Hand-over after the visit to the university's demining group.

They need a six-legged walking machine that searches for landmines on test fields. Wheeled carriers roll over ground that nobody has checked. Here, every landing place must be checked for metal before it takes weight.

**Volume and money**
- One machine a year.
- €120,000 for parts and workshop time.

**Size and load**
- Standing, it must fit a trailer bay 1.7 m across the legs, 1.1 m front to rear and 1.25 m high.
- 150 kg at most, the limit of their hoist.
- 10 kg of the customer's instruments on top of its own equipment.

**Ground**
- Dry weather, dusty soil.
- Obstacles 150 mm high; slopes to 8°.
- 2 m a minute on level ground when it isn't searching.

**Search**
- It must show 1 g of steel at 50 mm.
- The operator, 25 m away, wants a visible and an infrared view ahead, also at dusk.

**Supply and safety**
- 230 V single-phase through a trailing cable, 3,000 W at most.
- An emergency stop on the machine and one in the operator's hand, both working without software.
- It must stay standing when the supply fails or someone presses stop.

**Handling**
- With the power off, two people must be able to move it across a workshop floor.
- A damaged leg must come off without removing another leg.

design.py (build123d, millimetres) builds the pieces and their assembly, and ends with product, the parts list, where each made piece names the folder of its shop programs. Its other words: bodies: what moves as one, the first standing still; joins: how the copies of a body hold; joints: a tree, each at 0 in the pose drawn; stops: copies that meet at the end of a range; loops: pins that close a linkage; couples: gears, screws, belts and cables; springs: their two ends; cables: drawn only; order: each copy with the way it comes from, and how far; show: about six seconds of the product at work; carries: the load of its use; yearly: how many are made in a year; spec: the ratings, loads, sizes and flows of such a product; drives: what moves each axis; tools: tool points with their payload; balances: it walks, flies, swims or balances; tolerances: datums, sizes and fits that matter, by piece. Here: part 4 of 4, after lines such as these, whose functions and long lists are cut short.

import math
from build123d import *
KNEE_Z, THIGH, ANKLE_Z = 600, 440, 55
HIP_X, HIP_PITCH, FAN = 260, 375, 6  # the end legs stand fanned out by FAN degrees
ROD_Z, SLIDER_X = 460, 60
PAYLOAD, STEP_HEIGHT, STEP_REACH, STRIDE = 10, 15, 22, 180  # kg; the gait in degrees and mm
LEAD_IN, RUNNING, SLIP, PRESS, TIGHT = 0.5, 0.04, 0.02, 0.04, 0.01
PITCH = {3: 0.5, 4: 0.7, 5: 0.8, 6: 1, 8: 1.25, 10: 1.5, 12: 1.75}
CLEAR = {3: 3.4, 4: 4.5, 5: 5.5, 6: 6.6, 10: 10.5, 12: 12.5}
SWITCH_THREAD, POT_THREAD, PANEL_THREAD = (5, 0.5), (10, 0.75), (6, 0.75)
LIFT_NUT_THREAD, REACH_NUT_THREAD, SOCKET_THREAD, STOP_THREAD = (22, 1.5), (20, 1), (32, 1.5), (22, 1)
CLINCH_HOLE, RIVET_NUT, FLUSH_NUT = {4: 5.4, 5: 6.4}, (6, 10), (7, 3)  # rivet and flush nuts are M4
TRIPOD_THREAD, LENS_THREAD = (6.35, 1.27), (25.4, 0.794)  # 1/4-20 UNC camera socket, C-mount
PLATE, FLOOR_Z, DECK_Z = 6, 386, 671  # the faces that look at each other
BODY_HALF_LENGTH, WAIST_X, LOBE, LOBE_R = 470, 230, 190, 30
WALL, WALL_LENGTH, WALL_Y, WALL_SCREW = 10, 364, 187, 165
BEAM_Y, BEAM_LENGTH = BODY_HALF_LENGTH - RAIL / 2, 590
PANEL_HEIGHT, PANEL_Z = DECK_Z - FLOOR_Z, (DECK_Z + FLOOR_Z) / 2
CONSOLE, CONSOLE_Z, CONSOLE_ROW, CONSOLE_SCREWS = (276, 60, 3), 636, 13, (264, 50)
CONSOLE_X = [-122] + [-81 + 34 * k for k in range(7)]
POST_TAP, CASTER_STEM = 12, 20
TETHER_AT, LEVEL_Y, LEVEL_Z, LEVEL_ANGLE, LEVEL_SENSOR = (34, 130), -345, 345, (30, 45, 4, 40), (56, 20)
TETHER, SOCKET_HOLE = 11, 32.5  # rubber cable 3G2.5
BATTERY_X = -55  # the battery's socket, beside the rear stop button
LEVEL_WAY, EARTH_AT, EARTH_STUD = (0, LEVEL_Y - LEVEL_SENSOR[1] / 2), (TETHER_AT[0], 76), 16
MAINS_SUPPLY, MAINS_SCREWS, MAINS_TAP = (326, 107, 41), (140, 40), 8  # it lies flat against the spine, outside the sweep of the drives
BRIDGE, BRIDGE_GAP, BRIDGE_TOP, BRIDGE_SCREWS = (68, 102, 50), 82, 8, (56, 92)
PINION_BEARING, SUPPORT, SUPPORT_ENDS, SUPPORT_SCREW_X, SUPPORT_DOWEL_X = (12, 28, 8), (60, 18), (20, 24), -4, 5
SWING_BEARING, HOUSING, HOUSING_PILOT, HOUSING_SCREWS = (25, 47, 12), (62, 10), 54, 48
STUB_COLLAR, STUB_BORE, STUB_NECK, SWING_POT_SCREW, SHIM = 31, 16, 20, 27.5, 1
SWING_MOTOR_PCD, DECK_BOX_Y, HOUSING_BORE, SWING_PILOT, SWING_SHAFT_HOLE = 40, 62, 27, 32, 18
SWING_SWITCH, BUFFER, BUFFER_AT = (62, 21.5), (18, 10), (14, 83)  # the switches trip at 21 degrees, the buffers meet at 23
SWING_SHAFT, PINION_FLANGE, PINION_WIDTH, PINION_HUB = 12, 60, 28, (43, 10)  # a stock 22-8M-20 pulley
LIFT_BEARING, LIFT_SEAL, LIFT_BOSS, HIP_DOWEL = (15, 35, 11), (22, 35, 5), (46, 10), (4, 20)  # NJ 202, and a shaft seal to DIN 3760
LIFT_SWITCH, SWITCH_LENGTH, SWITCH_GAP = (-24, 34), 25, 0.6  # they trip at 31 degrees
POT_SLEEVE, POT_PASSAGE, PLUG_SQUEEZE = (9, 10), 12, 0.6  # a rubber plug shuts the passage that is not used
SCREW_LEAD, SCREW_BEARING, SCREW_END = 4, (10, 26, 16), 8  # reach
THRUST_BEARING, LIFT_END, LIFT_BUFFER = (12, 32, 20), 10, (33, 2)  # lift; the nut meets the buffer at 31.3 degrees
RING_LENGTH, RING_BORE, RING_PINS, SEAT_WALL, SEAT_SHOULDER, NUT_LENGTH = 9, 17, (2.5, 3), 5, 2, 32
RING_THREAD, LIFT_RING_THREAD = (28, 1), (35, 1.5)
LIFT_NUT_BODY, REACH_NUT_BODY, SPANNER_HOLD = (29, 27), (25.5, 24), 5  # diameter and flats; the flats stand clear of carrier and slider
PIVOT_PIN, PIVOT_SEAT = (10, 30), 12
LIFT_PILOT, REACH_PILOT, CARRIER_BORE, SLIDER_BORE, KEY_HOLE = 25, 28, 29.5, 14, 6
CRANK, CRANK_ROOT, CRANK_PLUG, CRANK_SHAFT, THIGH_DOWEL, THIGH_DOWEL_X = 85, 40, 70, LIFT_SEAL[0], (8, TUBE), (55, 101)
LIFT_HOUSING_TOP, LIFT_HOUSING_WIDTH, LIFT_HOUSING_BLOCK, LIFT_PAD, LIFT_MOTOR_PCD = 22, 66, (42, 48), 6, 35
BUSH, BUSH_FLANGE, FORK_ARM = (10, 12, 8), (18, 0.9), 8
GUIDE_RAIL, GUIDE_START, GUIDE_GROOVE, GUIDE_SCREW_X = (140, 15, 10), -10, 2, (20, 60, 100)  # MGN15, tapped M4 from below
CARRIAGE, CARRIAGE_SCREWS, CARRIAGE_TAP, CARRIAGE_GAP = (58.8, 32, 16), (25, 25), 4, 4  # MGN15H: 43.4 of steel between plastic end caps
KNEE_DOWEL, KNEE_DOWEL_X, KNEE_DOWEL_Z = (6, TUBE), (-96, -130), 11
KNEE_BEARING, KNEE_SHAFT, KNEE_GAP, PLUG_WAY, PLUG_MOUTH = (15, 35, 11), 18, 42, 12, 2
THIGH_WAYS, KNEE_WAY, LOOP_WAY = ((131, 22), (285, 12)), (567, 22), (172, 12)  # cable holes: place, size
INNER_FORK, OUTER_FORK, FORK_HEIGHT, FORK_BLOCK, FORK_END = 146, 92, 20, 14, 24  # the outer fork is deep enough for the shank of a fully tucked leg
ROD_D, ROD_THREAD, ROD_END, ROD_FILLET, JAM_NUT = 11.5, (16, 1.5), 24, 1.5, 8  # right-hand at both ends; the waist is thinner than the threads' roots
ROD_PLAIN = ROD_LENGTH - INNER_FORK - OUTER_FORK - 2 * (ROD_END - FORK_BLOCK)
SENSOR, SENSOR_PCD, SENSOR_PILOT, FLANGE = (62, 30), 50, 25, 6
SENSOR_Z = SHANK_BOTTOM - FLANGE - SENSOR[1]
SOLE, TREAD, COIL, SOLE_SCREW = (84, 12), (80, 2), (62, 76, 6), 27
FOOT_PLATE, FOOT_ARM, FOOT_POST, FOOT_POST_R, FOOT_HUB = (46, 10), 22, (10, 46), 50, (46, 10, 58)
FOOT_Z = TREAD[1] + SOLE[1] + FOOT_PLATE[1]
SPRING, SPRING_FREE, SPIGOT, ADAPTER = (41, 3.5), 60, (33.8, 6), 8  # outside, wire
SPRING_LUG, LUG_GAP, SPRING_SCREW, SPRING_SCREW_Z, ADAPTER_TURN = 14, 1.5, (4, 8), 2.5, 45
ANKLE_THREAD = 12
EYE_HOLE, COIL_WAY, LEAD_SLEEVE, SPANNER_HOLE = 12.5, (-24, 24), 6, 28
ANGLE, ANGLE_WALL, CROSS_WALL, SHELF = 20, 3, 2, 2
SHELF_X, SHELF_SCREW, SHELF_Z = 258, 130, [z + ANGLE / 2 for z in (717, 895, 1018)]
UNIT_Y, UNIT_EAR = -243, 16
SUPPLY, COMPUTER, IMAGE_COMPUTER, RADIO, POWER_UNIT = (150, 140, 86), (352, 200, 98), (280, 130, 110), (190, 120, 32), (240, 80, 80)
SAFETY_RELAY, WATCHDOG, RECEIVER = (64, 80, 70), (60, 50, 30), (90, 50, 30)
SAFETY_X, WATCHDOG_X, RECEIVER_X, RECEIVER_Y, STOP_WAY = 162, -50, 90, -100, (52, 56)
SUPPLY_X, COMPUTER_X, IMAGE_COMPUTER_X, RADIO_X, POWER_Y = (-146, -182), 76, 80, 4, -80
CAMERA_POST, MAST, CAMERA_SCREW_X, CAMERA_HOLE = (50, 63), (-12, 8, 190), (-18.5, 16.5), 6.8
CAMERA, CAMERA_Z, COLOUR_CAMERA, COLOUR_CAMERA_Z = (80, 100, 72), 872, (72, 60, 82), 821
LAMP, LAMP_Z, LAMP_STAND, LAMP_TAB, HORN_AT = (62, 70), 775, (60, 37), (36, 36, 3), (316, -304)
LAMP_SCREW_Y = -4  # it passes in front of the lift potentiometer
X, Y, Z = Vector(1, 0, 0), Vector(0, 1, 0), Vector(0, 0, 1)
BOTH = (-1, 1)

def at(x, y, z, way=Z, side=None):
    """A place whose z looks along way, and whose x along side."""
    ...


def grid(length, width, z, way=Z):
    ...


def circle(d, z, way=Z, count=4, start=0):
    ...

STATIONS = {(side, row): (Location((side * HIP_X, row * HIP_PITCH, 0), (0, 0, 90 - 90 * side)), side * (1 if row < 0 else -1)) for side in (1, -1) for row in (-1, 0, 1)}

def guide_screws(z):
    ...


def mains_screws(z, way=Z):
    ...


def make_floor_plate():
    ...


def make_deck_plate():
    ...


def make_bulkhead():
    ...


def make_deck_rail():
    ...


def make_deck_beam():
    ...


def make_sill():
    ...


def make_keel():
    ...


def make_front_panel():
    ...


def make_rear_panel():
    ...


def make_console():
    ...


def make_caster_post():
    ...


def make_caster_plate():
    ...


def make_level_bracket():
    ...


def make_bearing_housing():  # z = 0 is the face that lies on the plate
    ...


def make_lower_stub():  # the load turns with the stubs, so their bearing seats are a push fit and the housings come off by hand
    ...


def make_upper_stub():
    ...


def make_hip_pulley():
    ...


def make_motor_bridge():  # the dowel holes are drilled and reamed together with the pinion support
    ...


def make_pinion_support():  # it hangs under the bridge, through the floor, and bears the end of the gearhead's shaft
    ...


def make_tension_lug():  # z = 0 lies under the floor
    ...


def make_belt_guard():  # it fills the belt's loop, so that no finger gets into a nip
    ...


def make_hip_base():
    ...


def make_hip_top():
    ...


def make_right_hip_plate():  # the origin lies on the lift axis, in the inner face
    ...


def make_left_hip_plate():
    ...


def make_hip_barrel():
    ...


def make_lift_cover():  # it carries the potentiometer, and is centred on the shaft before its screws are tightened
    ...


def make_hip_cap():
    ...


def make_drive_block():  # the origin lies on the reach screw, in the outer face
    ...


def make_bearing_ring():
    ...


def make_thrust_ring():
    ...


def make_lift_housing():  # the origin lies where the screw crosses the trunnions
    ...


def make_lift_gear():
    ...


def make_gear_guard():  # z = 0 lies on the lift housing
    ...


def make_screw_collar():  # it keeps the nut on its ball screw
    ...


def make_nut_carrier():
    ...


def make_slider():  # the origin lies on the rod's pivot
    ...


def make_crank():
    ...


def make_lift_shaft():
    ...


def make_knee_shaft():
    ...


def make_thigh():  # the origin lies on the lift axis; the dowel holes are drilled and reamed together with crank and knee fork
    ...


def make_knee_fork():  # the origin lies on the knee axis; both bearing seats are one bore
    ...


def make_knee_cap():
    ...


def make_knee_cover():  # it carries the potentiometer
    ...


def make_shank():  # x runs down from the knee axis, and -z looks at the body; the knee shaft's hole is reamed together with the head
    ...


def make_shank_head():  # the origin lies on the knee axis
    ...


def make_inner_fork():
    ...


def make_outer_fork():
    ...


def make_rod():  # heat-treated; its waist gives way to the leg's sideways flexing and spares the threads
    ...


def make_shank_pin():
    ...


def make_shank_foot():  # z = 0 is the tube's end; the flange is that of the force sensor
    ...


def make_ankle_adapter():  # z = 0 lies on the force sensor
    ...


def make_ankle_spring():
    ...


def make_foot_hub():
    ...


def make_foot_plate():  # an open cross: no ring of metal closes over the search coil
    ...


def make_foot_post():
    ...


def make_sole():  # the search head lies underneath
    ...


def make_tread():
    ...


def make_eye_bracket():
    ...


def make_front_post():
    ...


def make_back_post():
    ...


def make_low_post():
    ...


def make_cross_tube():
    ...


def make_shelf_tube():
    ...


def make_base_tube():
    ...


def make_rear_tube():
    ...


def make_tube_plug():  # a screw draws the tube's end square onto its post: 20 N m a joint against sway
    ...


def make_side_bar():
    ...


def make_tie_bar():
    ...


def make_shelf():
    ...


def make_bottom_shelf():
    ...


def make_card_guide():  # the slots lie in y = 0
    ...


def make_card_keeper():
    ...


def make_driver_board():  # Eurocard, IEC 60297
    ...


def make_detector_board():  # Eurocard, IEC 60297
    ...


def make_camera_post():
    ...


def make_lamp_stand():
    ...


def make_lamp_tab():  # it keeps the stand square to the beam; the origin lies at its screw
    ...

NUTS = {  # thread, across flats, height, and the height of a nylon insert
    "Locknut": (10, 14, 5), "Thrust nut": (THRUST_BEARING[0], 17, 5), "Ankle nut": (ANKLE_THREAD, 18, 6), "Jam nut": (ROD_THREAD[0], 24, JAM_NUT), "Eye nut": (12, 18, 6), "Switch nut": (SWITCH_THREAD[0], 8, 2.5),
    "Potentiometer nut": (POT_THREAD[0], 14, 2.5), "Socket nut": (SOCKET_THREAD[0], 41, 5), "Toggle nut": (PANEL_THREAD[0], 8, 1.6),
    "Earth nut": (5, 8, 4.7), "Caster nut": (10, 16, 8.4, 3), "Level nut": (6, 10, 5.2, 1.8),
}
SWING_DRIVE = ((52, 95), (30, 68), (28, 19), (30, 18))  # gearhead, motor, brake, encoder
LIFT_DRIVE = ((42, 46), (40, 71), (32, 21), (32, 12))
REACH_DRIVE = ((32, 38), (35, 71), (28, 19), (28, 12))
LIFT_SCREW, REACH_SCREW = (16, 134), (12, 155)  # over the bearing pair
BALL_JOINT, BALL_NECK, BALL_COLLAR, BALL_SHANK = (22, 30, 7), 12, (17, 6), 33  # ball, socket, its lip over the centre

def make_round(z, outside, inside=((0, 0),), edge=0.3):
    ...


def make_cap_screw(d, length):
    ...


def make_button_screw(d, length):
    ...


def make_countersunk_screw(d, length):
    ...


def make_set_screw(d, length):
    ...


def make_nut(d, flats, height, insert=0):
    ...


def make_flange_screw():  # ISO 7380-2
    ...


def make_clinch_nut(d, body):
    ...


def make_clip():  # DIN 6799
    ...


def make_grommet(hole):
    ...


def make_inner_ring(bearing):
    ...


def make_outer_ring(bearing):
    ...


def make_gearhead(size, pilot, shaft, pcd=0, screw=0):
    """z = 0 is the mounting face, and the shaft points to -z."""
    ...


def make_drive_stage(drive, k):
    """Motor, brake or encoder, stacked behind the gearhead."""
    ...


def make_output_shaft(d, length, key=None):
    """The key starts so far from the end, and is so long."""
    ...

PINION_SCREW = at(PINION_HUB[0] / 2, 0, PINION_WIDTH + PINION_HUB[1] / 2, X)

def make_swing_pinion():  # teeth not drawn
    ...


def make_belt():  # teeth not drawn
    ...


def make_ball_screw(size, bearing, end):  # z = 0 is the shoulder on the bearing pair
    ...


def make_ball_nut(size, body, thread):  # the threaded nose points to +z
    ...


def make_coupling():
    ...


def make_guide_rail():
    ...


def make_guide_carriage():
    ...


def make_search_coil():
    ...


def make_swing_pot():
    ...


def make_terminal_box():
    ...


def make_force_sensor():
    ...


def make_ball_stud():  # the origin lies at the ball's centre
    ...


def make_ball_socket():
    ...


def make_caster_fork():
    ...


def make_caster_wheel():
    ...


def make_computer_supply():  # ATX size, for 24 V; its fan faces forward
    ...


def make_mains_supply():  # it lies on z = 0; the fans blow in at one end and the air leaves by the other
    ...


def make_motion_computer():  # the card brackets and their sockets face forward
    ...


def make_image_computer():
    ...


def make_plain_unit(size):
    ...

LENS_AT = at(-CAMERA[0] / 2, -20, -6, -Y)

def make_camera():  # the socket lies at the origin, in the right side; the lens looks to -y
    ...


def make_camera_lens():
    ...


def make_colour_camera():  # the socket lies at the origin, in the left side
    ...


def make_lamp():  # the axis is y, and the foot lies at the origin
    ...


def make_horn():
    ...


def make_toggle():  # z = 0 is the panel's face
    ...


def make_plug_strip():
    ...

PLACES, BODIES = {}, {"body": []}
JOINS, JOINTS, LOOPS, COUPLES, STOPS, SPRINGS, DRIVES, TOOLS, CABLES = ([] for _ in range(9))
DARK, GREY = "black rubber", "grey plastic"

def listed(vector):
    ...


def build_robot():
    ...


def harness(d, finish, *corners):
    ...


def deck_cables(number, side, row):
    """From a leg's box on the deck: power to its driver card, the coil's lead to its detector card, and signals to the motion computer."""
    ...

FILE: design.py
def body_cables():
    for number, (side, row) in enumerate(LEGS):
        deck_cables(number, side, row)
    inlet = lambda x, y, z: ((x, y, z), (x, y, SHELF_Z[0] + SHELF))  # the power unit's terminals, over the opening in the shelf
    # the tether, which trails behind; live and neutral from its socket to the mains supply, the earth wire to its stud, and plus and minus to the power unit
    (x, y), side, half = TETHER_AT, WALL / 2 + MAINS_SUPPLY[2] / 2, MAINS_SUPPLY[1] / 2
    harness(TETHER, DARK, (x, y, FLOOR_Z - PLATE - 30), (x, y, 280), (-150, 305, 170), (-482, 891, TETHER / 2), (-209, 930, TETHER / 2))
    harness(TETHER, DARK, (x, y, FLOOR_Z + PLATE), (x, y, PANEL_Z - half))
    harness(3.5, "#a8c020 plastic", (x, y - 11, FLOOR_Z + PLATE), (x, y - 11, 420), (*EARTH_AT, 420), (*EARTH_AT, FLOOR_Z - PLATE + EARTH_STUD))
    for y, finish in ((-29, "red plastic"), (-43, DARK)):
        harness(12, finish, *inlet(side, y, PANEL_Z + half))
    for k, finish in enumerate(("red plastic", DARK)):  # from the battery's socket
        harness(5, finish, (BATTERY_X - 5 + 10 * k, BODY_HALF_LENGTH - 12, CONSOLE_Z - 30), *inlet(-48 + 10 * k, -30, CONSOLE_Z - 30))
    # The stop chain: button, remote stop and watchdog to the safety relay, and that to the coils in the power unit; the computer's heartbeat, and its report of the chain
    lower, upper, top = (z + SHELF for z in SHELF_Z)
    back, (x, y), relay = UNIT_Y + COMPUTER[1], STOP_WAY, lower + SAFETY_RELAY[2]
    harness(5, DARK, (0, BODY_HALF_LENGTH - 30, CONSOLE_Z - 30), (0, 400, CONSOLE_Z - 30), (40, 300, 620), (x, y, 620), (x, y, 770), (SAFETY_X, y, 770), (SAFETY_X, POWER_Y + SAFETY_RELAY[1], 770))
    harness(5, DARK, (RECEIVER_X + RECEIVER[0] / 2, RECEIVER_Y + 25, top + 15), (172, RECEIVER_Y + 25, top + 15), (172, -10, top + 15), (172, -10, relay))
    harness(4, DARK, (WATCHDOG_X + WATCHDOG[0] / 2, RECEIVER_Y + 25, top + 6), (RECEIVER_X - RECEIVER[0] / 2, RECEIVER_Y + 25, top + 6))
    harness(6, DARK, (SAFETY_X - SAFETY_RELAY[0] / 2, -40, 770), (POWER_UNIT[0] / 2, -40, 770))
    harness(4, GREY, (-30, back, 985), (-30, -14, 985), (-30, -14, top + 18), (-30, RECEIVER_Y + WATCHDOG[1], top + 18))
    harness(4, GREY, (148, -14, relay), (148, -14, 985), (148, back, 985))
    # console, lamps and horn
    for k, x in enumerate(CONSOLE_X):
        for s, length in zip(BOTH, (18, 12)):
            z, back = CONSOLE_Z + s * CONSOLE_ROW, length - BODY_HALF_LENGTH - CONSOLE[2]
            harness(2.5, DARK, (x, back, z), (x, -442, z), (-44 + 3 * k, -420, 634 + 2 * s), *inlet(-44 + 3 * k, -44 - 2 * s, 634 + 2 * s))
    for s in BOTH:
        back = LAMP[1] - 10 - BEAM_Y
        harness(4, DARK, (s * HIP_X, back, LAMP_Z), (s * HIP_X, back + 24, LAMP_Z), (s * 140, -350, 722), (s * 110, -320, 682), (s * 12, -150, 682), *inlet(s * 12, -62, 682))
    harness(4, DARK, (HORN_AT[0], HORN_AT[1] + 22, 778), (HORN_AT[0], HORN_AT[1] + 44, 778), (HORN_AT[0], -160, 716), (120, -160, 716), (60, -120, 700), *inlet(24, -62, 700))
    # the computers with their supplies, the radio, the cameras and the attitude sensor
    rear = UNIT_Y + SUPPLY[1]
    harness(6, DARK, (-120, -60, 780), (-160, -60, 780), (-160, rear, 780))
    harness(6, DARK, (-120, -40, 780), (-170, -40, 780), (-170, -40, 950), (-170, rear, 950))
    harness(4, DARK, (-120, -20, 780), (-150, -20, 780), (-150, -26, 960), (-90, -20, 960), (-90, UNIT_Y + COMPUTER[1], 960))
    harness(8, GREY, (-95, rear, 800), (-95, rear + 14, 826), (-40, -95, 850), (10, -90, 830), (20, UNIT_Y + IMAGE_COMPUTER[1], 820))
    harness(8, GREY, (-135, rear, 970), (-135, -70, 970), (COMPUTER_X - COMPUTER[0] / 2, -70, 970))
    harness(6, "#d8c0a0 plastic", (200, UNIT_Y + IMAGE_COMPUTER[1], 820), (200, -60, 820), (300, 10, 870), (300, 20, 940), (244, 0, 990), (244, UNIT_Y + COMPUTER[1], 990))
    harness(5, GREY, (RADIO_X, UNIT_Y + RADIO[1], 1046), (RADIO_X, -10, 1046), (RADIO_X, -10, 985), (RADIO_X, UNIT_Y + COMPUTER[1], 985))
    video = lambda k: ((IMAGE_COMPUTER_X + 10 + 34 * k, -290, lower + 88), (IMAGE_COMPUTER_X + 10 + 34 * k, UNIT_Y - 5, lower + 88))
    infrared, colour = MAST[0] - CAMERA[0] / 2, MAST[1] + COLOUR_CAMERA[0] / 2
    harness(6, "#d8c0a0 plastic", (infrared, CAMERA[1] - 20 - BEAM_Y, CAMERA_Z), (infrared, -350, CAMERA_Z), (10, -340, 770), (70, -330, 770), *video(0))
    harness(6, "#d8c0a0 plastic", (colour, COLOUR_CAMERA[1] - BODY_HALF_LENGTH, COLOUR_CAMERA_Z), (colour, -380, COLOUR_CAMERA_Z), (80, -345, 770), (124, -325, 785), *video(1))
    harness(16, GREY, (171, UNIT_Y, 805), (171, -290, 812), (104, -335, 725), (70, -290, 625), *inlet(44, -56, 625))  # the power unit's voltages, currents and fuse states for the operator's screen, in a hose
    socket = COMPUTER_X - 37
    harness(3, GREY, (*LEVEL_WAY, LEVEL_Z + LEVEL_SENSOR[0] / 2), (*LEVEL_WAY, 540), (12, -300, 690), (12, -285, 830), (socket, -280, upper + 40), (socket, UNIT_Y - 6, upper + 40))


LEGS = {(side, row): f"{'right' if side > 0 else 'left'} {('front', 'middle', 'rear')[row + 1]}" for side, row in STATIONS}
ORDER = build_robot()


def copies(piece, shape):
    return [place * shape for place in PLACES[piece]]


if __name__ == "__main__":
    assembly = Compound(children=[
        *copies("Floor plate", make_floor_plate()),  # Floor plate
        *copies("Deck plate", make_deck_plate()),  # Deck plate
        *copies("Bulkhead", make_bulkhead()),  # Bulkhead
        *copies("Console", make_console()),  # Console
        *copies("Caster post", make_caster_post()),  # Caster post
        *copies("Caster plate", make_caster_plate()),  # Caster plate
        *copies("Bearing housing", make_bearing_housing()),  # Bearing housing
        *copies("Hip pulley", make_hip_pulley()),  # Hip pulley
        *copies("Motor bridge", make_motor_bridge()),  # Motor bridge
        *copies("Pinion support", make_pinion_support()),  # Pinion support
        *copies("Tension lug", make_tension_lug()),  # Tension lug
        *copies("Hip base", make_hip_base()),  # Hip base
        *copies("Hip top", make_hip_top()),  # Hip top
        *copies("Right hip plate", make_right_hip_plate()),  # Right hip plate
        *copies("Left hip plate", make_left_hip_plate()),  # Left hip plate
        *copies("Hip barrel", make_hip_barrel()),  # Hip barrel
        *copies("Hip cap", make_hip_cap()),  # Hip cap
        *copies("Lift cover", make_lift_cover()),  # Lift cover
        *copies("Drive block", make_drive_block()),  # Drive block
        *copies("Thigh", make_thigh()),  # Thigh
        *copies("Shank", make_shank()),  # Shank
        *copies("Knee fork", make_knee_fork()),  # Knee fork
        *copies("Knee cover", make_knee_cover()),  # Knee cover
        *copies("Knee cap", make_knee_cap()),  # Knee cap
        *copies("Shank head", make_shank_head()),  # Shank head
        *copies("Shank foot", make_shank_foot()),  # Shank foot
        *copies("Ankle adapter", make_ankle_adapter()),  # Ankle adapter
        *copies("Foot hub", make_foot_hub()),  # Foot hub
        *copies("Foot plate", make_foot_plate()),  # Foot plate
        *copies("Foot post", make_foot_post()),  # Foot post
        *copies("Camera post", make_camera_post()),  # Camera post
        *copies("Lamp stand", make_lamp_stand()),  # Lamp stand
        *copies("Lamp tab", make_lamp_tab()),  # Lamp tab
        *copies("Crank", make_crank()),  # Crank
        *copies("Lift housing", make_lift_housing()),  # Lift housing
        *copies("Nut carrier", make_nut_carrier()),  # Nut carrier
        *copies("Slider", make_slider()),  # Slider
        *copies("Rod", make_rod()),  # Rod
        *copies("Inner fork", make_inner_fork()),  # Inner fork
        *copies("Outer fork", make_outer_fork()),  # Outer fork
        *copies("Deck rail", make_deck_rail()),  # Deck rail
        *copies("Deck beam", make_deck_beam()),  # Deck beam
        *copies("Sill", make_sill()),  # Sill
        *copies("Keel", make_keel()),  # Keel
        *copies("Level bracket", make_level_bracket()),  # Level bracket
        *copies("Front post", make_front_post()),  # Front post
        *copies("Back post", make_back_post()),  # Back post
        *copies("Low post", make_low_post()),  # Low post
        *copies("Cross tube", make_cross_tube()),  # Cross tube
        *copies("Shelf tube", make_shelf_tube()),  # Shelf tube
        *copies("Base tube", make_base_tube()),  # Base tube
        *copies("Rear tube", make_rear_tube()),  # Rear tube
        *copies("Tube plug", make_tube_plug()),  # Tube plug
        *copies("Side bar", make_side_bar()),  # Side bar
        *copies("Tie bar", make_tie_bar()),  # Tie bar
        *copies("Front panel", make_front_panel()),  # Front panel
        *copies("Rear panel", make_rear_panel()),  # Rear panel
        *copies("Eye bracket", make_eye_bracket()),  # Eye bracket
        *copies("Shelf", make_shelf()),  # Shelf
        *copies("Bottom shelf", make_bottom_shelf()),  # Bottom shelf
        *copies("Card keeper", make_card_keeper()),  # Card keeper
        *copies("Lower stub", make_lower_stub()),  # Lower stub
        *copies("Upper stub", make_upper_stub()),  # Upper stub
        *copies("Lift shaft", make_lift_shaft()),  # Lift shaft
        *copies("Knee shaft", make_knee_shaft()),  # Knee shaft
        *copies("Lift gear", make_lift_gear()),  # Lift gear
        *copies("Bearing ring", make_bearing_ring()),  # Bearing ring
        *copies("Thrust ring", make_thrust_ring()),  # Thrust ring
        *copies("Screw collar", make_screw_collar()),  # Screw collar
        *copies("Shank pin", make_shank_pin()),  # Shank pin
        *copies("Belt guard", make_belt_guard()),  # Belt guard
        *copies("Gear guard", make_gear_guard()),  # Gear guard
        *copies("Ankle spring", make_ankle_spring()),  # Ankle spring
        *copies("Sole", make_sole()),  # Sole
        *copies("Tread", make_tread()),  # Tread
        *copies("Card guide", make_card_guide()),  # Card guide
        *copies("Driver board", make_driver_board()),  # Driver board
        *copies("Detector board", make_detector_board()),  # Detector board
        *copies("Screw M5x16", make_cap_screw(5, 16)),  # Screw M5x16
        *copies("Screw M5x8", make_cap_screw(5, 8)),  # Screw M5x8
        *copies("Screw M3x8", make_cap_screw(3, 8)),  # Screw M3x8
        *copies("Screw M4x12", make_cap_screw(4, 12)),  # Screw M4x12
        *copies("Screw M6x16", make_cap_screw(6, 16)),  # Screw M6x16
        *copies("Screw M3x40", make_cap_screw(3, 40)),  # Screw M3x40
        *copies("Screw M4x30", make_cap_screw(4, 30)),  # Screw M4x30
        *copies("Screw M5x12", make_cap_screw(5, 12)),  # Screw M5x12
        *copies("Screw M5x20", make_cap_screw(5, 20)),  # Screw M5x20
        *copies("Screw M4x25", make_cap_screw(4, 25)),  # Screw M4x25
        *copies("Screw M6x10", make_cap_screw(6, 10)),  # Screw M6x10
        *copies("Screw M5x40", make_cap_screw(5, 40)),  # Screw M5x40
        *copies("Screw M5x25", make_cap_screw(5, 25)),  # Screw M5x25
        *copies("Screw M5x80", make_cap_screw(5, 80)),  # Screw M5x80
        *copies("Screw M6x85", make_cap_screw(6, 85)),  # Screw M6x85
        *copies("Screw M4x10", make_cap_screw(4, 10)),  # Screw M4x10
        *copies("Screw M4x16", make_cap_screw(4, 16)),  # Screw M4x16
        *copies("Screw M5x30", make_cap_screw(5, 30)),  # Screw M5x30
        *copies("Screw M6x30", make_cap_screw(6, 30)),  # Screw M6x30
        *copies("Button screw M4x10", make_button_screw(4, 10)),  # Button screw M4x10
        *copies("Button screw M6x35", make_button_screw(6, 35)),  # Button screw M6x35
        *copies("Button screw M6x16", make_button_screw(6, 16)),  # Button screw M6x16
        *copies("Button screw M5x30", make_button_screw(5, 30)),  # Button screw M5x30
        *copies("Button screw M4x20", make_button_screw(4, 20)),  # Button screw M4x20
        *copies("Button screw M4x12", make_button_screw(4, 12)),  # Button screw M4x12
        *copies("Button screw M4x8", make_button_screw(4, 8)),  # Button screw M4x8
        *copies("Button screw M4x6", make_button_screw(4, 6)),  # Button screw M4x6
        *copies("Button screw M4x16", make_button_screw(4, 16)),  # Button screw M4x16
        *copies("Button screw M3x8", make_button_screw(3, 8)),  # Button screw M3x8
        *copies("Countersunk screw M5x12", make_countersunk_screw(5, 12)),  # Countersunk screw M5x12
        *copies("Countersunk screw M4x12", make_countersunk_screw(4, 12)),  # Countersunk screw M4x12
        *copies("Countersunk screw M5x16", make_countersunk_screw(5, 16)),  # Countersunk screw M5x16
        *copies("Countersunk screw M6x16", make_countersunk_screw(6, 16)),  # Countersunk screw M6x16
        *copies("Set screw M4x5", make_set_screw(4, 5)),  # Set screw M4x5
        *copies("Set screw M4x8", make_set_screw(*SPRING_SCREW)),  # Set screw M4x8
        *copies("Set screw M6x10", make_set_screw(6, 10)),  # Set screw M6x10
        *copies("Set screw M6x12", make_set_screw(6, 12)),  # Set screw M6x12
        *copies("Swing bearing inner ring", make_inner_ring(SWING_BEARING)),  # Swing bearing inner ring
        *copies("Swing bearing outer ring", make_outer_ring(SWING_BEARING)),  # Swing bearing outer ring
        *copies("Lift bearing inner ring", make_inner_ring(LIFT_BEARING)),  # Lift bearing inner ring
        *copies("Lift bearing outer ring", make_outer_ring(LIFT_BEARING)),  # Lift bearing outer ring
        *copies("Knee bearing inner ring", make_inner_ring(KNEE_BEARING)),  # Knee bearing inner ring
        *copies("Knee bearing outer ring", make_outer_ring(KNEE_BEARING)),  # Knee bearing outer ring
        *copies("Pinion bearing inner ring", make_inner_ring(PINION_BEARING)),  # Pinion bearing inner ring
        *copies("Pinion bearing outer ring", make_outer_ring(PINION_BEARING)),  # Pinion bearing outer ring
        *copies("Jam nut", make_nut(*NUTS["Jam nut"])),  # Jam nut
        *copies("Eye nut", make_nut(*NUTS["Eye nut"])),  # Eye nut
        *copies("Switch nut", make_nut(*NUTS["Switch nut"])),  # Switch nut
        *copies("Caster nut", make_nut(*NUTS["Caster nut"])),  # Caster nut
        *copies("Level nut", make_nut(*NUTS["Level nut"])),  # Level nut
        *copies("Earth stud", make_cap_screw(5, EARTH_STUD)),  # Earth stud
        *copies("Earth nut", make_nut(*NUTS["Earth nut"])),  # Earth nut
        *copies("Clinch nut M4", make_clinch_nut(4, 7.9)),  # Clinch nut M4
        *copies("Clinch nut M5", make_clinch_nut(5, 8.7)),  # Clinch nut M5
        *copies("Hip dowel", make_round(0, [HIP_DOWEL])),  # Hip dowel
        *copies("Knee dowel", make_round(0, [KNEE_DOWEL])),  # Knee dowel
        *copies("Thigh dowel", make_round(0, [THIGH_DOWEL])),  # Thigh dowel
        *copies("Clip", make_clip()),  # Clip
        *copies("Toggle switch", make_toggle()),  # Toggle switch
        *copies("Toggle nut", make_nut(*NUTS["Toggle nut"])),  # Toggle nut
        *copies("Locknut", make_nut(*NUTS["Locknut"])),  # Locknut
        *copies("Thrust nut", make_nut(*NUTS["Thrust nut"])),  # Thrust nut
        *copies("Ankle nut", make_nut(*NUTS["Ankle nut"])),  # Ankle nut
        *copies("Potentiometer nut", make_nut(*NUTS["Potentiometer nut"])),  # Potentiometer nut
        *copies("Socket nut", make_nut(*NUTS["Socket nut"])),  # Socket nut
        *copies("Rivet nut", make_round(-RIVET_NUT[1], [RIVET_NUT], [(4, 0)], 0)),  # Rivet nut
        *copies("Flush nut", make_round(-FLUSH_NUT[1], [FLUSH_NUT], [(4, 0)], 0)),  # Flush nut
        *copies("Flange screw", make_flange_screw()),  # Flange screw
        *copies("Sole screw", make_cap_screw(4, 20)),  # Sole screw
        *copies("Grommet", make_grommet(LOOP_WAY[1])),  # Grommet
        *copies("Large grommet", make_grommet(KNEE_WAY[1])),  # Large grommet
        *copies("Lead sleeve", make_round(COIL[2] - SOLE[1], [(LEAD_SLEEVE, SOLE[1] - COIL[2]), (LEAD_SLEEVE + 3, 1.5)], [(3.2, 0)])),  # Lead sleeve
        *copies("Swing buffer", make_round(0, [BUFFER], [(CLEAR[6], 0)])),  # Swing buffer
        *copies("Lift buffer", make_round(0, [LIFT_BUFFER], [(RING_BORE, 0)])),  # Lift buffer
        *copies("Lift seal", make_round(0, [LIFT_SEAL[1:]], [(LIFT_SEAL[0], 0)])),  # Lift seal
        *copies("Blanking plug", make_round(-2, [(POT_PASSAGE + PLUG_SQUEEZE, 2), (POT_PASSAGE + 3, 1)])),  # Blanking plug
        *copies("Swing shim", make_round(0, [(STUB_COLLAR, SHIM)], [(SWING_BEARING[0] + 0.1, 0)], 0)),  # Swing shim
        *copies("Screw bearing inner ring", make_inner_ring(SCREW_BEARING)),  # Screw bearing inner ring
        *copies("Screw bearing outer ring", make_outer_ring(SCREW_BEARING)),  # Screw bearing outer ring
        *copies("Thrust bearing inner ring", make_inner_ring(THRUST_BEARING)),  # Thrust bearing inner ring
        *copies("Thrust bearing outer ring", make_outer_ring(THRUST_BEARING)),  # Thrust bearing outer ring
        *copies("Bush", make_round(-BUSH[2], [BUSH[1:], BUSH_FLANGE], [(BUSH[0] + RUNNING, 0)])),  # Bush
        *copies("Pivot pin", make_round(0, [PIVOT_PIN], [(0, PIVOT_PIN[1] - 10), (6, 0)])),  # Pivot pin
        *copies("Camera screw", make_cap_screw(TRIPOD_THREAD[0], 25.4)),  # Camera screw
        *copies("Swing gearhead", make_gearhead(SWING_DRIVE[0], SWING_PILOT, SWING_SHAFT, SWING_MOTOR_PCD, 5)),  # Swing gearhead
        *copies("Swing motor", make_drive_stage(SWING_DRIVE, 1)),  # Swing motor
        *copies("Swing brake", make_drive_stage(SWING_DRIVE, 2)),  # Swing brake
        *copies("Swing encoder", make_drive_stage(SWING_DRIVE, 3)),  # Swing encoder
        *copies("Swing output", make_output_shaft(SWING_SHAFT, BRIDGE[2] + PINION_BEARING[2], key=(14, 32))),  # Swing output
        *copies("Lift gearhead", make_gearhead(LIFT_DRIVE[0], LIFT_PILOT, LIFT_END, LIFT_MOTOR_PCD, 4)),  # Lift gearhead
        *copies("Lift motor", make_drive_stage(LIFT_DRIVE, 1)),  # Lift motor
        *copies("Lift brake", make_drive_stage(LIFT_DRIVE, 2)),  # Lift brake
        *copies("Lift encoder", make_drive_stage(LIFT_DRIVE, 3)),  # Lift encoder
        *copies("Lift output", make_output_shaft(LIFT_END, 24, key=(1, 14))),  # Lift output
        *copies("Reach gearhead", make_gearhead(REACH_DRIVE[0], REACH_PILOT, SCREW_END)),  # Reach gearhead
        *copies("Reach motor", make_drive_stage(REACH_DRIVE, 1)),  # Reach motor
        *copies("Reach brake", make_drive_stage(REACH_DRIVE, 2)),  # Reach brake
        *copies("Reach encoder", make_drive_stage(REACH_DRIVE, 3)),  # Reach encoder
        *copies("Reach output", make_output_shaft(SCREW_END, 15)),  # Reach output
        *copies("Swing pinion", make_swing_pinion()),  # Swing pinion
        *copies("Belt", make_belt()),  # Belt
        *copies("Lift screw", make_ball_screw(LIFT_SCREW, THRUST_BEARING, LIFT_END)),  # Lift screw
        *copies("Lift nut", make_ball_nut(LIFT_SCREW, LIFT_NUT_BODY, LIFT_NUT_THREAD)),  # Lift nut
        *copies("Reach screw", make_ball_screw(REACH_SCREW, SCREW_BEARING, SCREW_END)),  # Reach screw
        *copies("Reach nut", make_ball_nut(REACH_SCREW, REACH_NUT_BODY, REACH_NUT_THREAD)),  # Reach nut
        *copies("Coupling", make_coupling()),  # Coupling
        *copies("Guide rail", make_guide_rail()),  # Guide rail
        *copies("Guide carriage", make_guide_carriage()),  # Guide carriage
        *copies("Potentiometer", make_round(-2.4, [(POT_THREAD[0], 6), (22, 10)], [(6 + RUNNING, 14), (0, 0)])),  # Potentiometer
        *copies("Potentiometer shaft", make_round(-13, [(6, 24.6)])),  # Potentiometer shaft
        *copies("Potentiometer sleeve", make_round(0, [POT_SLEEVE], [(6, 0)])),  # Potentiometer sleeve
        *copies("Swing potentiometer", make_swing_pot()),  # Swing potentiometer
        *copies("Swing potentiometer rotor", make_round(0, [(26, 1.05), (29.5, 11.9), (26, 1.05)], [(STUB_NECK, 0)], 0)),  # Swing potentiometer rotor
        *copies("Limit switch", make_round(0, [(SWITCH_THREAD[0], SWITCH_LENGTH)])),  # Limit switch
        *copies("Terminal box", make_terminal_box()),  # Terminal box
        *copies("Force sensor", make_force_sensor()),  # Force sensor
        *copies("Ball stud", make_ball_stud()),  # Ball stud
        *copies("Ball socket", make_ball_socket()),  # Ball socket
        *copies("Search coil", make_search_coil()),  # Search coil
        *copies("Optical sensor", make_round(-26, [(32, 26), (12, 11)], [(24, 2), (0, 0)])),  # Optical sensor
        *copies("Caster stem", make_round(-8.98, [(30, 3.96), (20, 5.02), (10, CASTER_STEM)], edge=0)),  # Caster stem
        *copies("Caster fork", make_caster_fork()),  # Caster fork
        *copies("Caster wheel", make_caster_wheel()),  # Caster wheel
        *copies("Tether socket", make_round(-12, [(SOCKET_THREAD[0], 12), (42, 5), (36, 25)])),  # Tether socket
        *copies("Battery socket", make_round(-12, [(SOCKET_THREAD[0], 12), (42, 5), (36, 8)])),  # Battery socket
        *copies("Attitude sensor", make_round(0, [LEVEL_SENSOR], [(CLEAR[6], 0)], 2)),  # Attitude sensor
        *copies("Indicator", make_round(-12, [(PANEL_THREAD[0], 12), (9, 2), (5, 3)])),  # Indicator
        *copies("Stop button", make_round(-30, [(STOP_THREAD[0], 30), (29, 12), (40, 14)], edge=1)),  # Stop button
        *copies("Stop button nut", make_round(0, [(30, 6)], [(STOP_THREAD[0], 0)])),  # Stop button nut
        *copies("Computer supply", make_computer_supply()),  # Computer supply
        *copies("Motion computer", make_motion_computer()),  # Motion computer
        *copies("Image computer", make_image_computer()),  # Image computer
        *copies("Power unit", make_plain_unit(POWER_UNIT)),  # Power unit
        *copies("Radio unit", make_plain_unit(RADIO)),  # Radio unit
        *copies("Mains supply", make_mains_supply()),  # Mains supply
        *copies("Safety relay", make_plain_unit(SAFETY_RELAY)),  # Safety relay
        *copies("Watchdog relay", make_plain_unit(WATCHDOG)),  # Watchdog relay
        *copies("Stop receiver", make_plain_unit(RECEIVER)),  # Stop receiver
        *copies("Plug strip", make_plug_strip()),  # Plug strip
        *copies("Infrared camera", make_camera()),  # Infrared camera
        *copies("Camera lens", make_camera_lens()),  # Camera lens
        *copies("Colour camera", make_colour_camera()),  # Colour camera
        *copies("Lamp", make_lamp()),  # Lamp
        *copies("Lamp lens", make_round(0, [(LAMP[0], 5)], edge=1.5)),  # Lamp lens
        *copies("Horn", make_horn()),  # Horn
    ])


def made(material, finish, **more):
    return {"material": material, "finish": finish, **more}


def bought(name, finish, grams, *threads, material="mild steel S235"):
    return {"bought": name, "finish": finish, "material": material, "grams": grams, **({"threads": list(threads)} if threads else {})}


def thread(male, size, place, length):
    """A thread that runs from a place along its -z."""
    d, pitch = size if isinstance(size, tuple) else (size, PITCH[size])
    return {"male": male, "d": d, "pitch": pitch, "from": listed(place.position), "to": listed((place * Pos(0, 0, -length)).position)}


ALLOY, STRONG_ALLOY, SHEET_ALLOY, TUBE_ALLOY = "aluminium 6061-T6", "aluminium 7075-T6", "aluminium 5052-H32", "aluminium 6063-T6"
BRIGHT, RACK_GREY, BLACK = "aluminium", "#b8c4d0 paint", "black plastic"
SWING_UNIT = "DC motor 24 V 60 W, 5000 rpm, 0.28 mH, with planetary gearbox 353:1, long keyed shaft, spring brake 0.15 N m, 500-line encoder"
LIFT_UNIT = "DC motor 24 V 150 W, 7000 rpm, 0.08 mH, with planetary gearbox 26:1, keyed shaft, spring brake 0.4 N m, 500-line encoder"
REACH_UNIT = "DC motor 24 V 90 W, 7000 rpm, 0.19 mH, with planetary gearbox 15:1, spring brake 0.2 N m, 500-line encoder"
LIFT_SCREW_UNIT, REACH_SCREW_UNIT = "ball screw 16 x 4 with machined ends, key and wipered nut with flats", "ball screw 12 x 4 with machined ends and wipered nut with flats"
CASTER_UNIT, BALL_UNIT, GUIDE_UNIT = "swivel castor 75 mm, nylon wheel, M10 stem", "axial ball joint M12, ball 22, hardened stud, 27 degrees each way", "linear guide MGN15H, rail 140 tapped from below"
POT_UNIT, SWING_POT_UNIT = "precision potentiometer 5k, 22 mm, knurled shaft", "hollow-shaft potentiometer 5k, bore 20, with clamp collar"
LIFT_BEARING_UNIT = "cylindrical roller bearing NJ 202, 15 x 35 x 11, 10.2 kN static"
SCREW_BEARING_UNIT = "angular contact ball bearing pair 7000 DF, sealed"
THRUST_BEARING_UNIT = "ball screw support bearing pair 7602012 DF, 60 degrees, sealed, 12 kN axial"
CAMERA_UNIT, LAMP_UNIT, STOP_UNIT = "infrared camera 12 V 6 W with lens", "work lamp 24 V 10 W", "emergency stop button 22 mm, 24 V 6 A, two break contacts"
SCREW_NUT_THREAD, THRUST_NUT_THREAD = (thread(True, (bore, 1), Pos(0, 0, 1 - width), 7) for bore, _, width in (SCREW_BEARING, THRUST_BEARING))

PIECES = {
    **{name: made(ALLOY, BRIGHT) for name in (
        "Floor plate", "Deck plate", "Bulkhead", "Console", "Caster post", "Caster plate", "Bearing housing", "Hip pulley", "Motor bridge", "Hip base", "Hip top", "Right hip plate",
        "Left hip plate", "Hip barrel", "Hip cap", "Drive block", "Thigh", "Shank", "Knee cover", "Knee cap", "Shank head", "Shank foot", "Ankle adapter",
        "Foot hub", "Foot plate", "Foot post", "Camera post", "Lamp stand", "Pinion support", "Tension lug", "Lift cover", "Tube plug", "Lamp tab")},
    **{name: made(STRONG_ALLOY, BRIGHT) for name in ("Crank", "Knee fork", "Lift housing", "Nut carrier", "Slider", "Inner fork", "Outer fork")},
    **{name: made(TUBE_ALLOY, BRIGHT) for name in ("Deck rail", "Deck beam", "Sill", "Keel", "Level bracket")},
    **{name: made(TUBE_ALLOY, RACK_GREY) for name in ("Front post", "Back post", "Low post", "Cross tube", "Shelf tube", "Base tube", "Rear tube", "Side bar", "Tie bar")},
    **{name: made(SHEET_ALLOY, BRIGHT) for name in ("Front panel", "Rear panel", "Eye bracket", "Shelf", "Bottom shelf", "Card keeper")},
    **{name: made("alloy steel 42CrMo4", "blackened steel") for name in ("Lower stub", "Upper stub", "Lift shaft", "Knee shaft", "Lift gear", "Bearing ring", "Thrust ring", "Screw collar", "Shank pin", "Rod")},
    **{name: made("acetal (POM)", BLACK) for name in ("Belt guard", "Gear guard")},
    "Ankle spring": made("stainless steel 304", "stainless steel"),
    "Sole": made("phenolic laminate", "#d8d8d0 plastic"),
    "Tread": made("rubber NR", "black rubber"),
    "Card guide": made("acetal (POM)", "#35506e plastic"),
    "Driver board": made("FR4", "green"),
    "Detector board": made("FR4", "green"),
}
for name, piece in PIECES.items():
    piece["folder"] = name.lower().replace(" ", "_")
for name, planned in {  # where two made pieces screw together
    "Drive block": [thread(False, RING_THREAD, at(0, 0, 0, X), RING_LENGTH - 2 * RING_THREAD[1])],
    "Lift housing": [thread(False, LIFT_RING_THREAD, Pos(0, 0, LIFT_HOUSING_TOP), RING_LENGTH - 2 * LIFT_RING_THREAD[1])],
    "Thrust ring": [thread(True, LIFT_RING_THREAD, Location(), RING_LENGTH - 4)],
    "Bearing ring": [thread(True, RING_THREAD, Location(), RING_LENGTH - 4)],
    "Rod": [thread(True, ROD_THREAD, at(0, 0, s * (ROD_PLAIN / 2 + ROD_END), s * Z), ROD_END - ROD_THREAD[1]) for s in BOTH],
    "Inner fork": [thread(False, ROD_THREAD, at(INNER_FORK, 0, 0, X), FORK_BLOCK)],
    "Outer fork": [thread(False, ROD_THREAD, at(OUTER_FORK, 0, 0, X), FORK_BLOCK)],
}.items():
    PIECES[name]["threads"] = planned
PIECES |= {
    **{name: {"bought": f"{standard} {name.split()[-1]}", "finish": "zinc steel"} for kind, standard in (("Screw", "ISO4762"), ("Button screw", "ISO7380"), ("Countersunk screw", "ISO10642"), ("Set screw", "ISO4026")) for name in PLACES if name.startswith(kind + " M")},
    **{f"{kind} bearing {ring} ring": {"bought": f"BEARING {number}"} for kind, number in (("Swing", 6005), ("Knee", 6202), ("Pinion", 6001)) for ring in ("inner", "outer")},
    "Jam nut": {"bought": "ISO4035 M16x1.5"}, "Eye nut": {"bought": "ISO4035 M12x1"}, "Switch nut": {"bought": "ISO4035 M5x0.5"}, "Ankle nut": {"bought": "ISO4035 M12", "finish": "stainless steel"},
    "Caster nut": {"bought": "ISO7040 M10"}, "Level nut": {"bought": "ISO7040 M6"}, "Clinch nut M4": {"bought": "CLINCH M4"}, "Clinch nut M5": {"bought": "CLINCH M5"},
    "Earth stud": {"bought": f"ISO4762 M5x{EARTH_STUD}", "finish": "zinc steel"}, "Earth nut": {"bought": "ISO4032 M5", "finish": "zinc steel"},
    "Hip dowel": {"bought": "ISO2338 4x20"}, "Knee dowel": {"bought": "ISO2338 6x40"}, "Thigh dowel": {"bought": "ISO2338 8x40"}, "Clip": {"bought": "DIN6799 8"},
    "Toggle switch": bought("miniature toggle switch 24 V 3 A, M6 bushing", "chrome", 4, thread(True, PANEL_THREAD, Pos(0, 0, 5), 8)),
    "Toggle nut": bought("panel nut M6 x 0.75", "chrome", 0.4, thread(False, PANEL_THREAD, Pos(0, 0, 1.6), 1.6)),

    "Locknut": bought("self-locking thin nut M10 x 1, 14 across flats", "blackened steel", 4, thread(False, (10, 1), Pos(0, 0, 5), 5)),
    "Thrust nut": bought("self-locking thin nut M12 x 1, 17 across flats", "blackened steel", 6, thread(False, (12, 1), Pos(0, 0, 5), 5)),
    "Potentiometer nut": bought("panel nut M10 x 0.75", "zinc steel", 2, thread(False, POT_THREAD, Pos(0, 0, 2.5), 2.5)),
    "Socket nut": bought("panel nut M32 x 1.5", "zinc steel", 25, thread(False, SOCKET_THREAD, Pos(0, 0, 5), 5)),
    "Rivet nut": bought("blind rivet nut M4, flush head", "zinc steel", 1.2, thread(False, 4, Location(), RIVET_NUT[1])),
    # The flush nut's head sinks into the bar on the side away from its screw; the head is not drawn
    "Flush nut": bought("knurled flush self-clinching nut M4 for 3 mm plate", "stainless steel", 0.6, thread(False, 4, Location(), FLUSH_NUT[1]), material="stainless steel 304"),
    "Flange screw": bought("flanged button screw ISO 7380-2 M5 x 16", "zinc steel", 3.5, thread(True, 5, Location(), 16)),
    "Sole screw": bought("polyamide socket screw M4 x 20", "#e8e2c4 plastic", 0.4, thread(True, 4, Location(), 20), material="PA6"),
    "Grommet": bought("cable grommet 12 x 8 x 3", "black rubber", 0.6, material="rubber EPDM"),
    "Large grommet": bought("cable grommet 22 x 18 x 3", "black rubber", 1.2, material="rubber EPDM"),
    "Lead sleeve": bought("cable grommet sleeve 6 x 3.2 x 6", "black rubber", 0.4, material="rubber EPDM"),
    "Swing buffer": bought("stop bush 18 x 10, polyurethane on a steel sleeve", "#b87820 plastic", 9),
    "Lift buffer": bought("buffer washer 33 x 17 x 2, polyurethane", "#b87820 plastic", 1.5, material="TPU"),
    "Swing shim": bought("shim rings 25 x 31, stacked from 0.2 to 1.8", "steel", 2),
    "Potentiometer sleeve": bought("rubber coupling sleeve 9 x 6 x 10", "black rubber", 0.5, material="rubber NBR"),
    "Lift bearing inner ring": bought(LIFT_BEARING_UNIT, "steel", 13), "Lift bearing outer ring": bought(LIFT_BEARING_UNIT, "steel", 35),
    "Lift seal": bought("radial shaft seal 22 x 35 x 5, rubber-cased, with dust lip", "black rubber", 6, material="rubber NBR"),
    "Blanking plug": bought("rubber blanking plug for a 12 mm hole", "black rubber", 0.5, material="rubber NBR"),
    "Thrust bearing inner ring": bought(THRUST_BEARING_UNIT, "steel", 25), "Thrust bearing outer ring": bought(THRUST_BEARING_UNIT, "steel", 58),
    "Screw bearing inner ring": bought(SCREW_BEARING_UNIT, "steel", 12), "Screw bearing outer ring": bought(SCREW_BEARING_UNIT, "steel", 28),
    "Bush": bought("flanged plain bush 10 x 12 x 9, steel-backed, lined with bronze and PTFE", "bronze", 3),
    "Pivot pin": bought("hardened pull dowel ISO 8735 10 m6 x 30", "steel", 16, material="bearing steel 100Cr6"),
    "Camera screw": bought("socket screw 1/4-20 UNC x 1", "steel", 8, thread(True, TRIPOD_THREAD, Location(), 25.4)),
    "Swing gearhead": bought(SWING_UNIT, "steel", 770, *[thread(False, 5, hole, 10) for hole in circle(SWING_MOTOR_PCD, 0, -Z, start=45)]),
    "Swing motor": bought(SWING_UNIT, "black paint", 260), "Swing brake": bought(SWING_UNIT, "zinc steel", 50), "Swing encoder": bought(SWING_UNIT, BLACK, 25), "Swing output": bought(SWING_UNIT, "steel", 58),
    "Lift gearhead": bought(LIFT_UNIT, "steel", 340, *[thread(False, 4, hole, 10) for hole in circle(LIFT_MOTOR_PCD, 0, -Z, start=45)]),
    "Lift motor": bought(LIFT_UNIT, "black paint", 480), "Lift brake": bought(LIFT_UNIT, "zinc steel", 70), "Lift encoder": bought(LIFT_UNIT, BLACK, 25), "Lift output": bought(LIFT_UNIT, "steel", 20),
    "Reach gearhead": bought(REACH_UNIT, "steel", 180), "Reach motor": bought(REACH_UNIT, "black paint", 340), "Reach brake": bought(REACH_UNIT, "zinc steel", 50),
    "Reach encoder": bought(REACH_UNIT, BLACK, 20), "Reach output": bought(REACH_UNIT, "steel", 10),
    "Swing pinion": bought("timing pulley HTD 22-8M-20, bore 12 with keyway", "aluminium", 200, thread(False, 6, PINION_SCREW, 13.8), material=ALLOY),
    "Belt": bought("high-torque timing belt HTD 656-8M-20, polyurethane with carbon cord, 1800 N working pull", "black rubber", 60, material="TPU"),
    "Lift screw": bought(LIFT_SCREW_UNIT, "steel", 220, THRUST_NUT_THREAD, thread(False, 5, Pos(0, 0, LIFT_SCREW[1]), 10)), "Lift nut": bought(LIFT_SCREW_UNIT, "steel", 90, thread(True, LIFT_NUT_THREAD, Pos(0, 0, 10), 10)),
    "Reach screw": bought(REACH_SCREW_UNIT, "steel", 135, SCREW_NUT_THREAD, thread(False, 5, Pos(0, 0, REACH_SCREW[1]), 10)), "Reach nut": bought(REACH_SCREW_UNIT, "steel", 80, thread(True, REACH_NUT_THREAD, Pos(0, 0, 10), 10)),
    "Coupling": bought("slit clamp coupling 25 x 28, bores 8, 2 N m", "aluminium", 30, material=ALLOY),
    "Guide rail": bought(GUIDE_UNIT, "steel", 148, *[thread(False, 4, hole, GUIDE_RAIL[2]) for hole in guide_screws(0)]),
    "Guide carriage": bought(GUIDE_UNIT, "steel", 92, *[thread(False, 3, hole, CARRIAGE_TAP) for hole in grid(*CARRIAGE_SCREWS, CARRIAGE[2])]),
    "Potentiometer": bought(POT_UNIT, "#30282c plastic", 18, thread(True, POT_THREAD, Pos(0, 0, 3.6), 6)), "Potentiometer shaft": bought(POT_UNIT, "steel", 4),
    "Swing potentiometer": bought(SWING_POT_UNIT, "#8a2c66 plastic", 25, material="PA6-GF30"), "Swing potentiometer rotor": bought(SWING_POT_UNIT, BLACK, 6, material="PA6-GF30"),
    "Limit switch": bought("inductive proximity switch M5, 24 V, 1.5 mm on all metals", "stainless steel", 3, thread(True, SWITCH_THREAD, Pos(0, 0, SWITCH_LENGTH), SWITCH_LENGTH)),
    "Terminal box": bought("terminal box with keyed sockets and moulded-in trunks, 24 V 25 A", "#2c3440 plastic", 60, material="PA6-GF30"),
    "Force sensor": bought("three-axis force sensor 1500 N, 5 V, with socket for the foot's leads", "#24407c paint", 260, *[thread(False, 5, hole, 12) for hole in circle(SENSOR_PCD, 0, -Z) + circle(SENSOR_PCD, SENSOR[1])], material=ALLOY),
    "Ball stud": bought(BALL_UNIT, "steel", 72, thread(True, ANKLE_THREAD, Pos(0, 0, SENSOR_Z - ANKLE_Z), 14), material="alloy steel 42CrMo4"),
    "Ball socket": bought(BALL_UNIT, "steel", 108, thread(True, ANKLE_THREAD, Pos(0, 0, FOOT_Z + FOOT_HUB[1] + SPIGOT[1] - ANKLE_Z - 8), BALL_SHANK - 8), material="alloy steel 42CrMo4"),
    "Search coil": bought("potted concentric search coil 76 mm, induction balance: transmitter 300 uH with its 100 nF in series, bucked receiver, screened", "copper", 50, material="copper"),
    "Optical sensor": bought("optical proximity sensor 24 V, range 100 mm, in a metal barrel with a recessed window", "#5a1c1c paint", 55, thread(True, (12, 1), Pos(0, 0, 11), 11), material=ALLOY),
    "Caster stem": bought(CASTER_UNIT, "zinc steel", 45, thread(True, 10, Pos(0, 0, CASTER_STEM), CASTER_STEM)),
    "Caster fork": bought(CASTER_UNIT, "zinc steel", 170), "Caster wheel": bought(CASTER_UNIT, "#e8e2c4 plastic", 90, material="PA6"),
    "Tether socket": bought("tether socket 230 V 16 A, two poles and earth, IP67, M32 panel thread, with keyed locking plug and cord grip", "black paint", 120, thread(True, SOCKET_THREAD, Location(), 12)),
    "Battery socket": bought("battery socket 24 V 50 A, two poles, keyed, IP67 with cap, M32 panel thread", "black paint", 60, thread(True, SOCKET_THREAD, Location(), 12)),
    "Attitude sensor": bought("two-axis inclinometer 5 V", "aluminium", 110, material=ALLOY),
    "Indicator": bought("LED indicator 24 V, red, M6 panel thread", "#c01840 plastic", 3, thread(True, PANEL_THREAD, Location(), 12), material="PC"),
    "Stop button": bought(STOP_UNIT, "red plastic", 50, thread(True, STOP_THREAD, Location(), 30), material="PA6"),
    "Stop button nut": bought("panel nut M22 x 1", BLACK, 4, thread(False, STOP_THREAD, Pos(0, 0, 6), 6), material="PA6"),
    "Computer supply": bought("ATX computer supply, 24 V in, 150 W, with fan", "#9aa0a0 paint", 1200),
    "Motion computer": bought("industrial computer 12 V 60 W with encoder, PWM, analogue and digital cards", "#dfe4e8 paint", 3600),
    "Image computer": bought("industrial computer 12 V 50 W with frame grabber", "#46564e paint", 2600),
    "Power unit": bought("power distribution unit 24 V 125 A: 125 A main fuse, contactor, brake chopper, six two-pole 30 A leg relays with precharge, "
                         "a fuse for each outlet, filtered 12 V converters, battery inlet with 30 A fuse and blocking diode", "#50565c paint", 1900),
    "Mains supply": bought("enclosed switch-mode supply 230 V to 24 V, 3200 W, with fused inlet and fans", "#9aa0a0 paint", 2500, *[thread(False, 4, hole, MAINS_TAP) for hole in mains_screws(0, -Z)]),
    "Safety relay": bought("safety relay 24 V, two channels, latching, with monitored reset, feedback loop and signal contact", "#d8b820 plastic", 300, material="PA6 V0"),
    "Watchdog relay": bought("watchdog relay 24 V, two contacts, which open after 50 ms without pulses", "#50565c plastic", 90, material="PA6 V0"),
    "Stop receiver": bought("radio emergency stop set: hand transmitter with stop button and reset key, and receiver 24 V with two contacts, which open when the link is lost, and a reset contact", "#50565c plastic", 160, material="PA6 V0"),
    "Radio unit": bought("radio network unit 12 V 5 W", "#b8703c paint", 450),
    "Plug strip": bought("pluggable terminal strip, 28 poles, 5.08 mm, 15 A a pole, keyed", "#2c6c8c plastic", 41, material="PA6 V0"),
    "Infrared camera": bought(CAMERA_UNIT, "#ece2d0 paint", 650, thread(False, TRIPOD_THREAD, at(0, 0, 0, X), 9), thread(False, LENS_THREAD, LENS_AT, 6)),
    "Camera lens": bought(CAMERA_UNIT, "#2a1812 plastic", 90, thread(True, LENS_THREAD, Location(), 4)),
    "Colour camera": bought("colour CCD camera 12 V 3 W", "#c4c4be paint", 300, thread(False, TRIPOD_THREAD, at(0, 0, 0, -X), 9)),
    "Lamp": bought(LAMP_UNIT, "#3c4048 paint", 170, thread(False, 6, at(0, LAMP_SCREW_Y, 0, -Z), 14)), "Lamp lens": bought(LAMP_UNIT, "#fff8e8 plastic", 15, material="PC"),
    "Horn": bought("warning horn 24 V on a pedestal", "#8c9094 paint", 140, thread(True, 6, Location(), PLATE)),
}


def tread_on(leg, side, row, y):
    """Swing and reach that put a foot at y along its straight track, so that it does not scrub."""
    fan = side * row * FAN
    foot = X.rotate(Axis.Z, fan) * THIGH + Y * side * y
    return {f"{leg} swing": round(math.degrees(math.atan2(foot.Y, foot.X)) - fan, 2), f"{leg} reach": round((foot.length - THIGH) * (KNEE_Z - ROD_Z) / (KNEE_Z - ANKLE_Z), 2)}


def tripod_step(tripod, quarters):
    """One tripod lifts, sweeps its detectors out and swings forward while the other pushes back, a quarter of the stride at a time; then it sets down."""
    raised = [leg for (side, row), leg in LEGS.items() if (side == tripod) == (row != 0)]
    tracks = lambda k: {joint: value for key, leg in LEGS.items() for joint, value in tread_on(leg, *key, (-k if leg in raised else k) * STRIDE / 4).items()}
    up = {f"{leg} {joint}": value for leg in raised for joint, value in (("lift", STEP_HEIGHT), ("reach", STEP_REACH))}
    push = [{"move": tracks(k) | up, "seconds": 0.25, "steady": True} for k in quarters]
    return [{"move": up, "seconds": 1.3}, *push, {"move": tracks(quarters[-1]) | {f"{leg} lift": 0 for leg in raised}, "seconds": 1.3}]


product = {
    "name": "Six-legged mine detection walker",
    "yearly": 1,
    "pieces": PIECES,
    "bodies": BODIES,
    "joins": JOINS,
    "joints": JOINTS,
    "stops": STOPS,
    "loops": LOOPS,
    "couples": COUPLES,
    "springs": SPRINGS,
    "drives": DRIVES,
    "tools": TOOLS,
    "balances": True,
    # These are drilled and reamed in one pass, and stay numbered sets.
    "tolerances": {"together": [["Crank", "Thigh"], ["Knee fork", "Thigh"], ["Shank head", "Shank"], ["Motor bridge", "Pinion support"]]},
    # Rails; each cable holds all its cores, supply and return, and each outlet of the power unit has a fuse to suit its wire
    #   230 V 16 A by the tether (11 mm, 3G2.5), from an isolator, breaker and 30 mA residual-current device at the operator's stand, to the
    #   socket and on to the mains supply's fused inlet. It carries 13 A at the most, and loses 5 V in 25 m. The earth core goes to the
    #   supply's case, and by a wire of its own to the stud in the floor plate.
    #   24 V 125 A from the mains supply to the power unit, by two leads of 35 mm2 (12 mm): six legs at their limits draw 102 A, all else 10.
    #   24 V 30 A from a portable battery's socket to the power unit, by two leads of 6 mm2 (5 mm), to lower the robot when the mains is off.
    #   A 30 A fuse at the battery's own terminal guards these leads.
    #   24 V 20 A for each leg, through contactor, fuse and one pole of the leg's relay, to two poles each way of its driver board (8 mm).
    #   What the motors feed back goes into the power unit's chopper, set to 26 V; once the relay is open, into the board's suppressor.
    #   24 V 2 A for each leg's brakes, from the same fuse through its own and the relay's second pole, in the same cable. Behind the
    #   relay nothing joins it to the motors' rail.
    #   Not switched: 24 V 7.5 A to each computer supply (6 mm); 2 A to lamps and horn (4 mm); 1 A to the console (2.5 mm), whose toggles
    #   work the coils of the six leg relays (0.1 A), the lamps and the horn, each with its indicator; 2 A to the motion computer's
    #   cards (4 mm), for limit switches, optical sensors and brake releases.
    #   12 V 2 A, filtered, from the power unit to the six detector boards (4 mm).
    #   12 V 5 A from each supply to its computer (8 mm); the fans are the supplies' own. The computers feed the 5 V of their sensors,
    #   the cameras (6 mm) and the radio (5 mm). Each driver board makes its own 12 V and 5 V.
    # Each leg
    #   Swing motor (3.5 A), lift motor (7.5 A) and reach motor (5 A): the driver board's three bridges, which hold these mean currents by themselves.
    #   Their brakes (0.2, 0.4 and 0.4 A): its three switches. All go by the 10 mm trunk to the box on the deck, from there by a 6 mm lead to
    #   the swing motor and by the dark 7 mm cable through the hollow stub to the box on the hip, and by 6 mm leads to the other two motors.
    #   Three encoders: the motion computer's counter card; three potentiometers, force sensor and optical sensor: its analogue
    #   card; six limit switches: its digital card. Encoders share their motors' leads, the others have leads of 3 mm, the foot's
    #   sensors a grey 7 mm cable through thigh and shank; all go on by the grey cable in the stub and the 6 mm signal cable.
    #   Search coil: the detector board, by two screened pairs in the grey cables and a 4 mm lead from the box on the deck. The computer
    #   tares it at the top of the step and reads it as the foot comes down.
    #   Each board has a 4 mm control lead from the motion computer; a driver's carries PWM, the brake releases, and the three
    #   motor currents with their signal ground to the analogue card, for the current loops.
    # Stop
    #   The two contacts each of stop button (5 mm), stop receiver (5 mm) and watchdog relay (4 mm) lie in series in the two channels of
    #   the safety relay; no software stands between them. Its outputs (6 mm, with its 24 V 1 A and the contactor's mirror contact) feed
    #   the contactor's coil and those of the leg relays. They cut the motors' rails and, apart from them, the brakes' rails, so all 18
    #   brakes close whatever the computers, which run on, put out. The safety relay stays off when the button is released or the power
    #   returns: only the reset key on the operator's transmitter, pressed and let go, closes it again. The motion computer pulses the
    #   watchdog (4 mm), and clears its PWM and brake releases while the relay's signal contact (4 mm) is open.
    # Attitude sensor: the analogue card (3 mm).
    "cables": CABLES,
    "order": ORDER,
    # With payload a tripod keeps 88 to its edge at the end of the stride, and would tip at 9.6 degrees. The controller walks it on slopes to 5;
    # from there to 10, and for longer strides, it moves one leg at a time.
    "show": [{"light": True, "seconds": 0.2}, *tripod_step(1, (1, 2)), *tripod_step(-1, (-1, 0, 1, 2))],
    "carries": [{"on": ["Shelf-2"], "newtons": 10 * PAYLOAD}],
    "spec": {
        "grams": 120000, "volts": 230, "watts": 3000,
        "loads": [{"on": "Tread-1", "newtons": 700, "way": [0, 0, 1]}],
    },
}
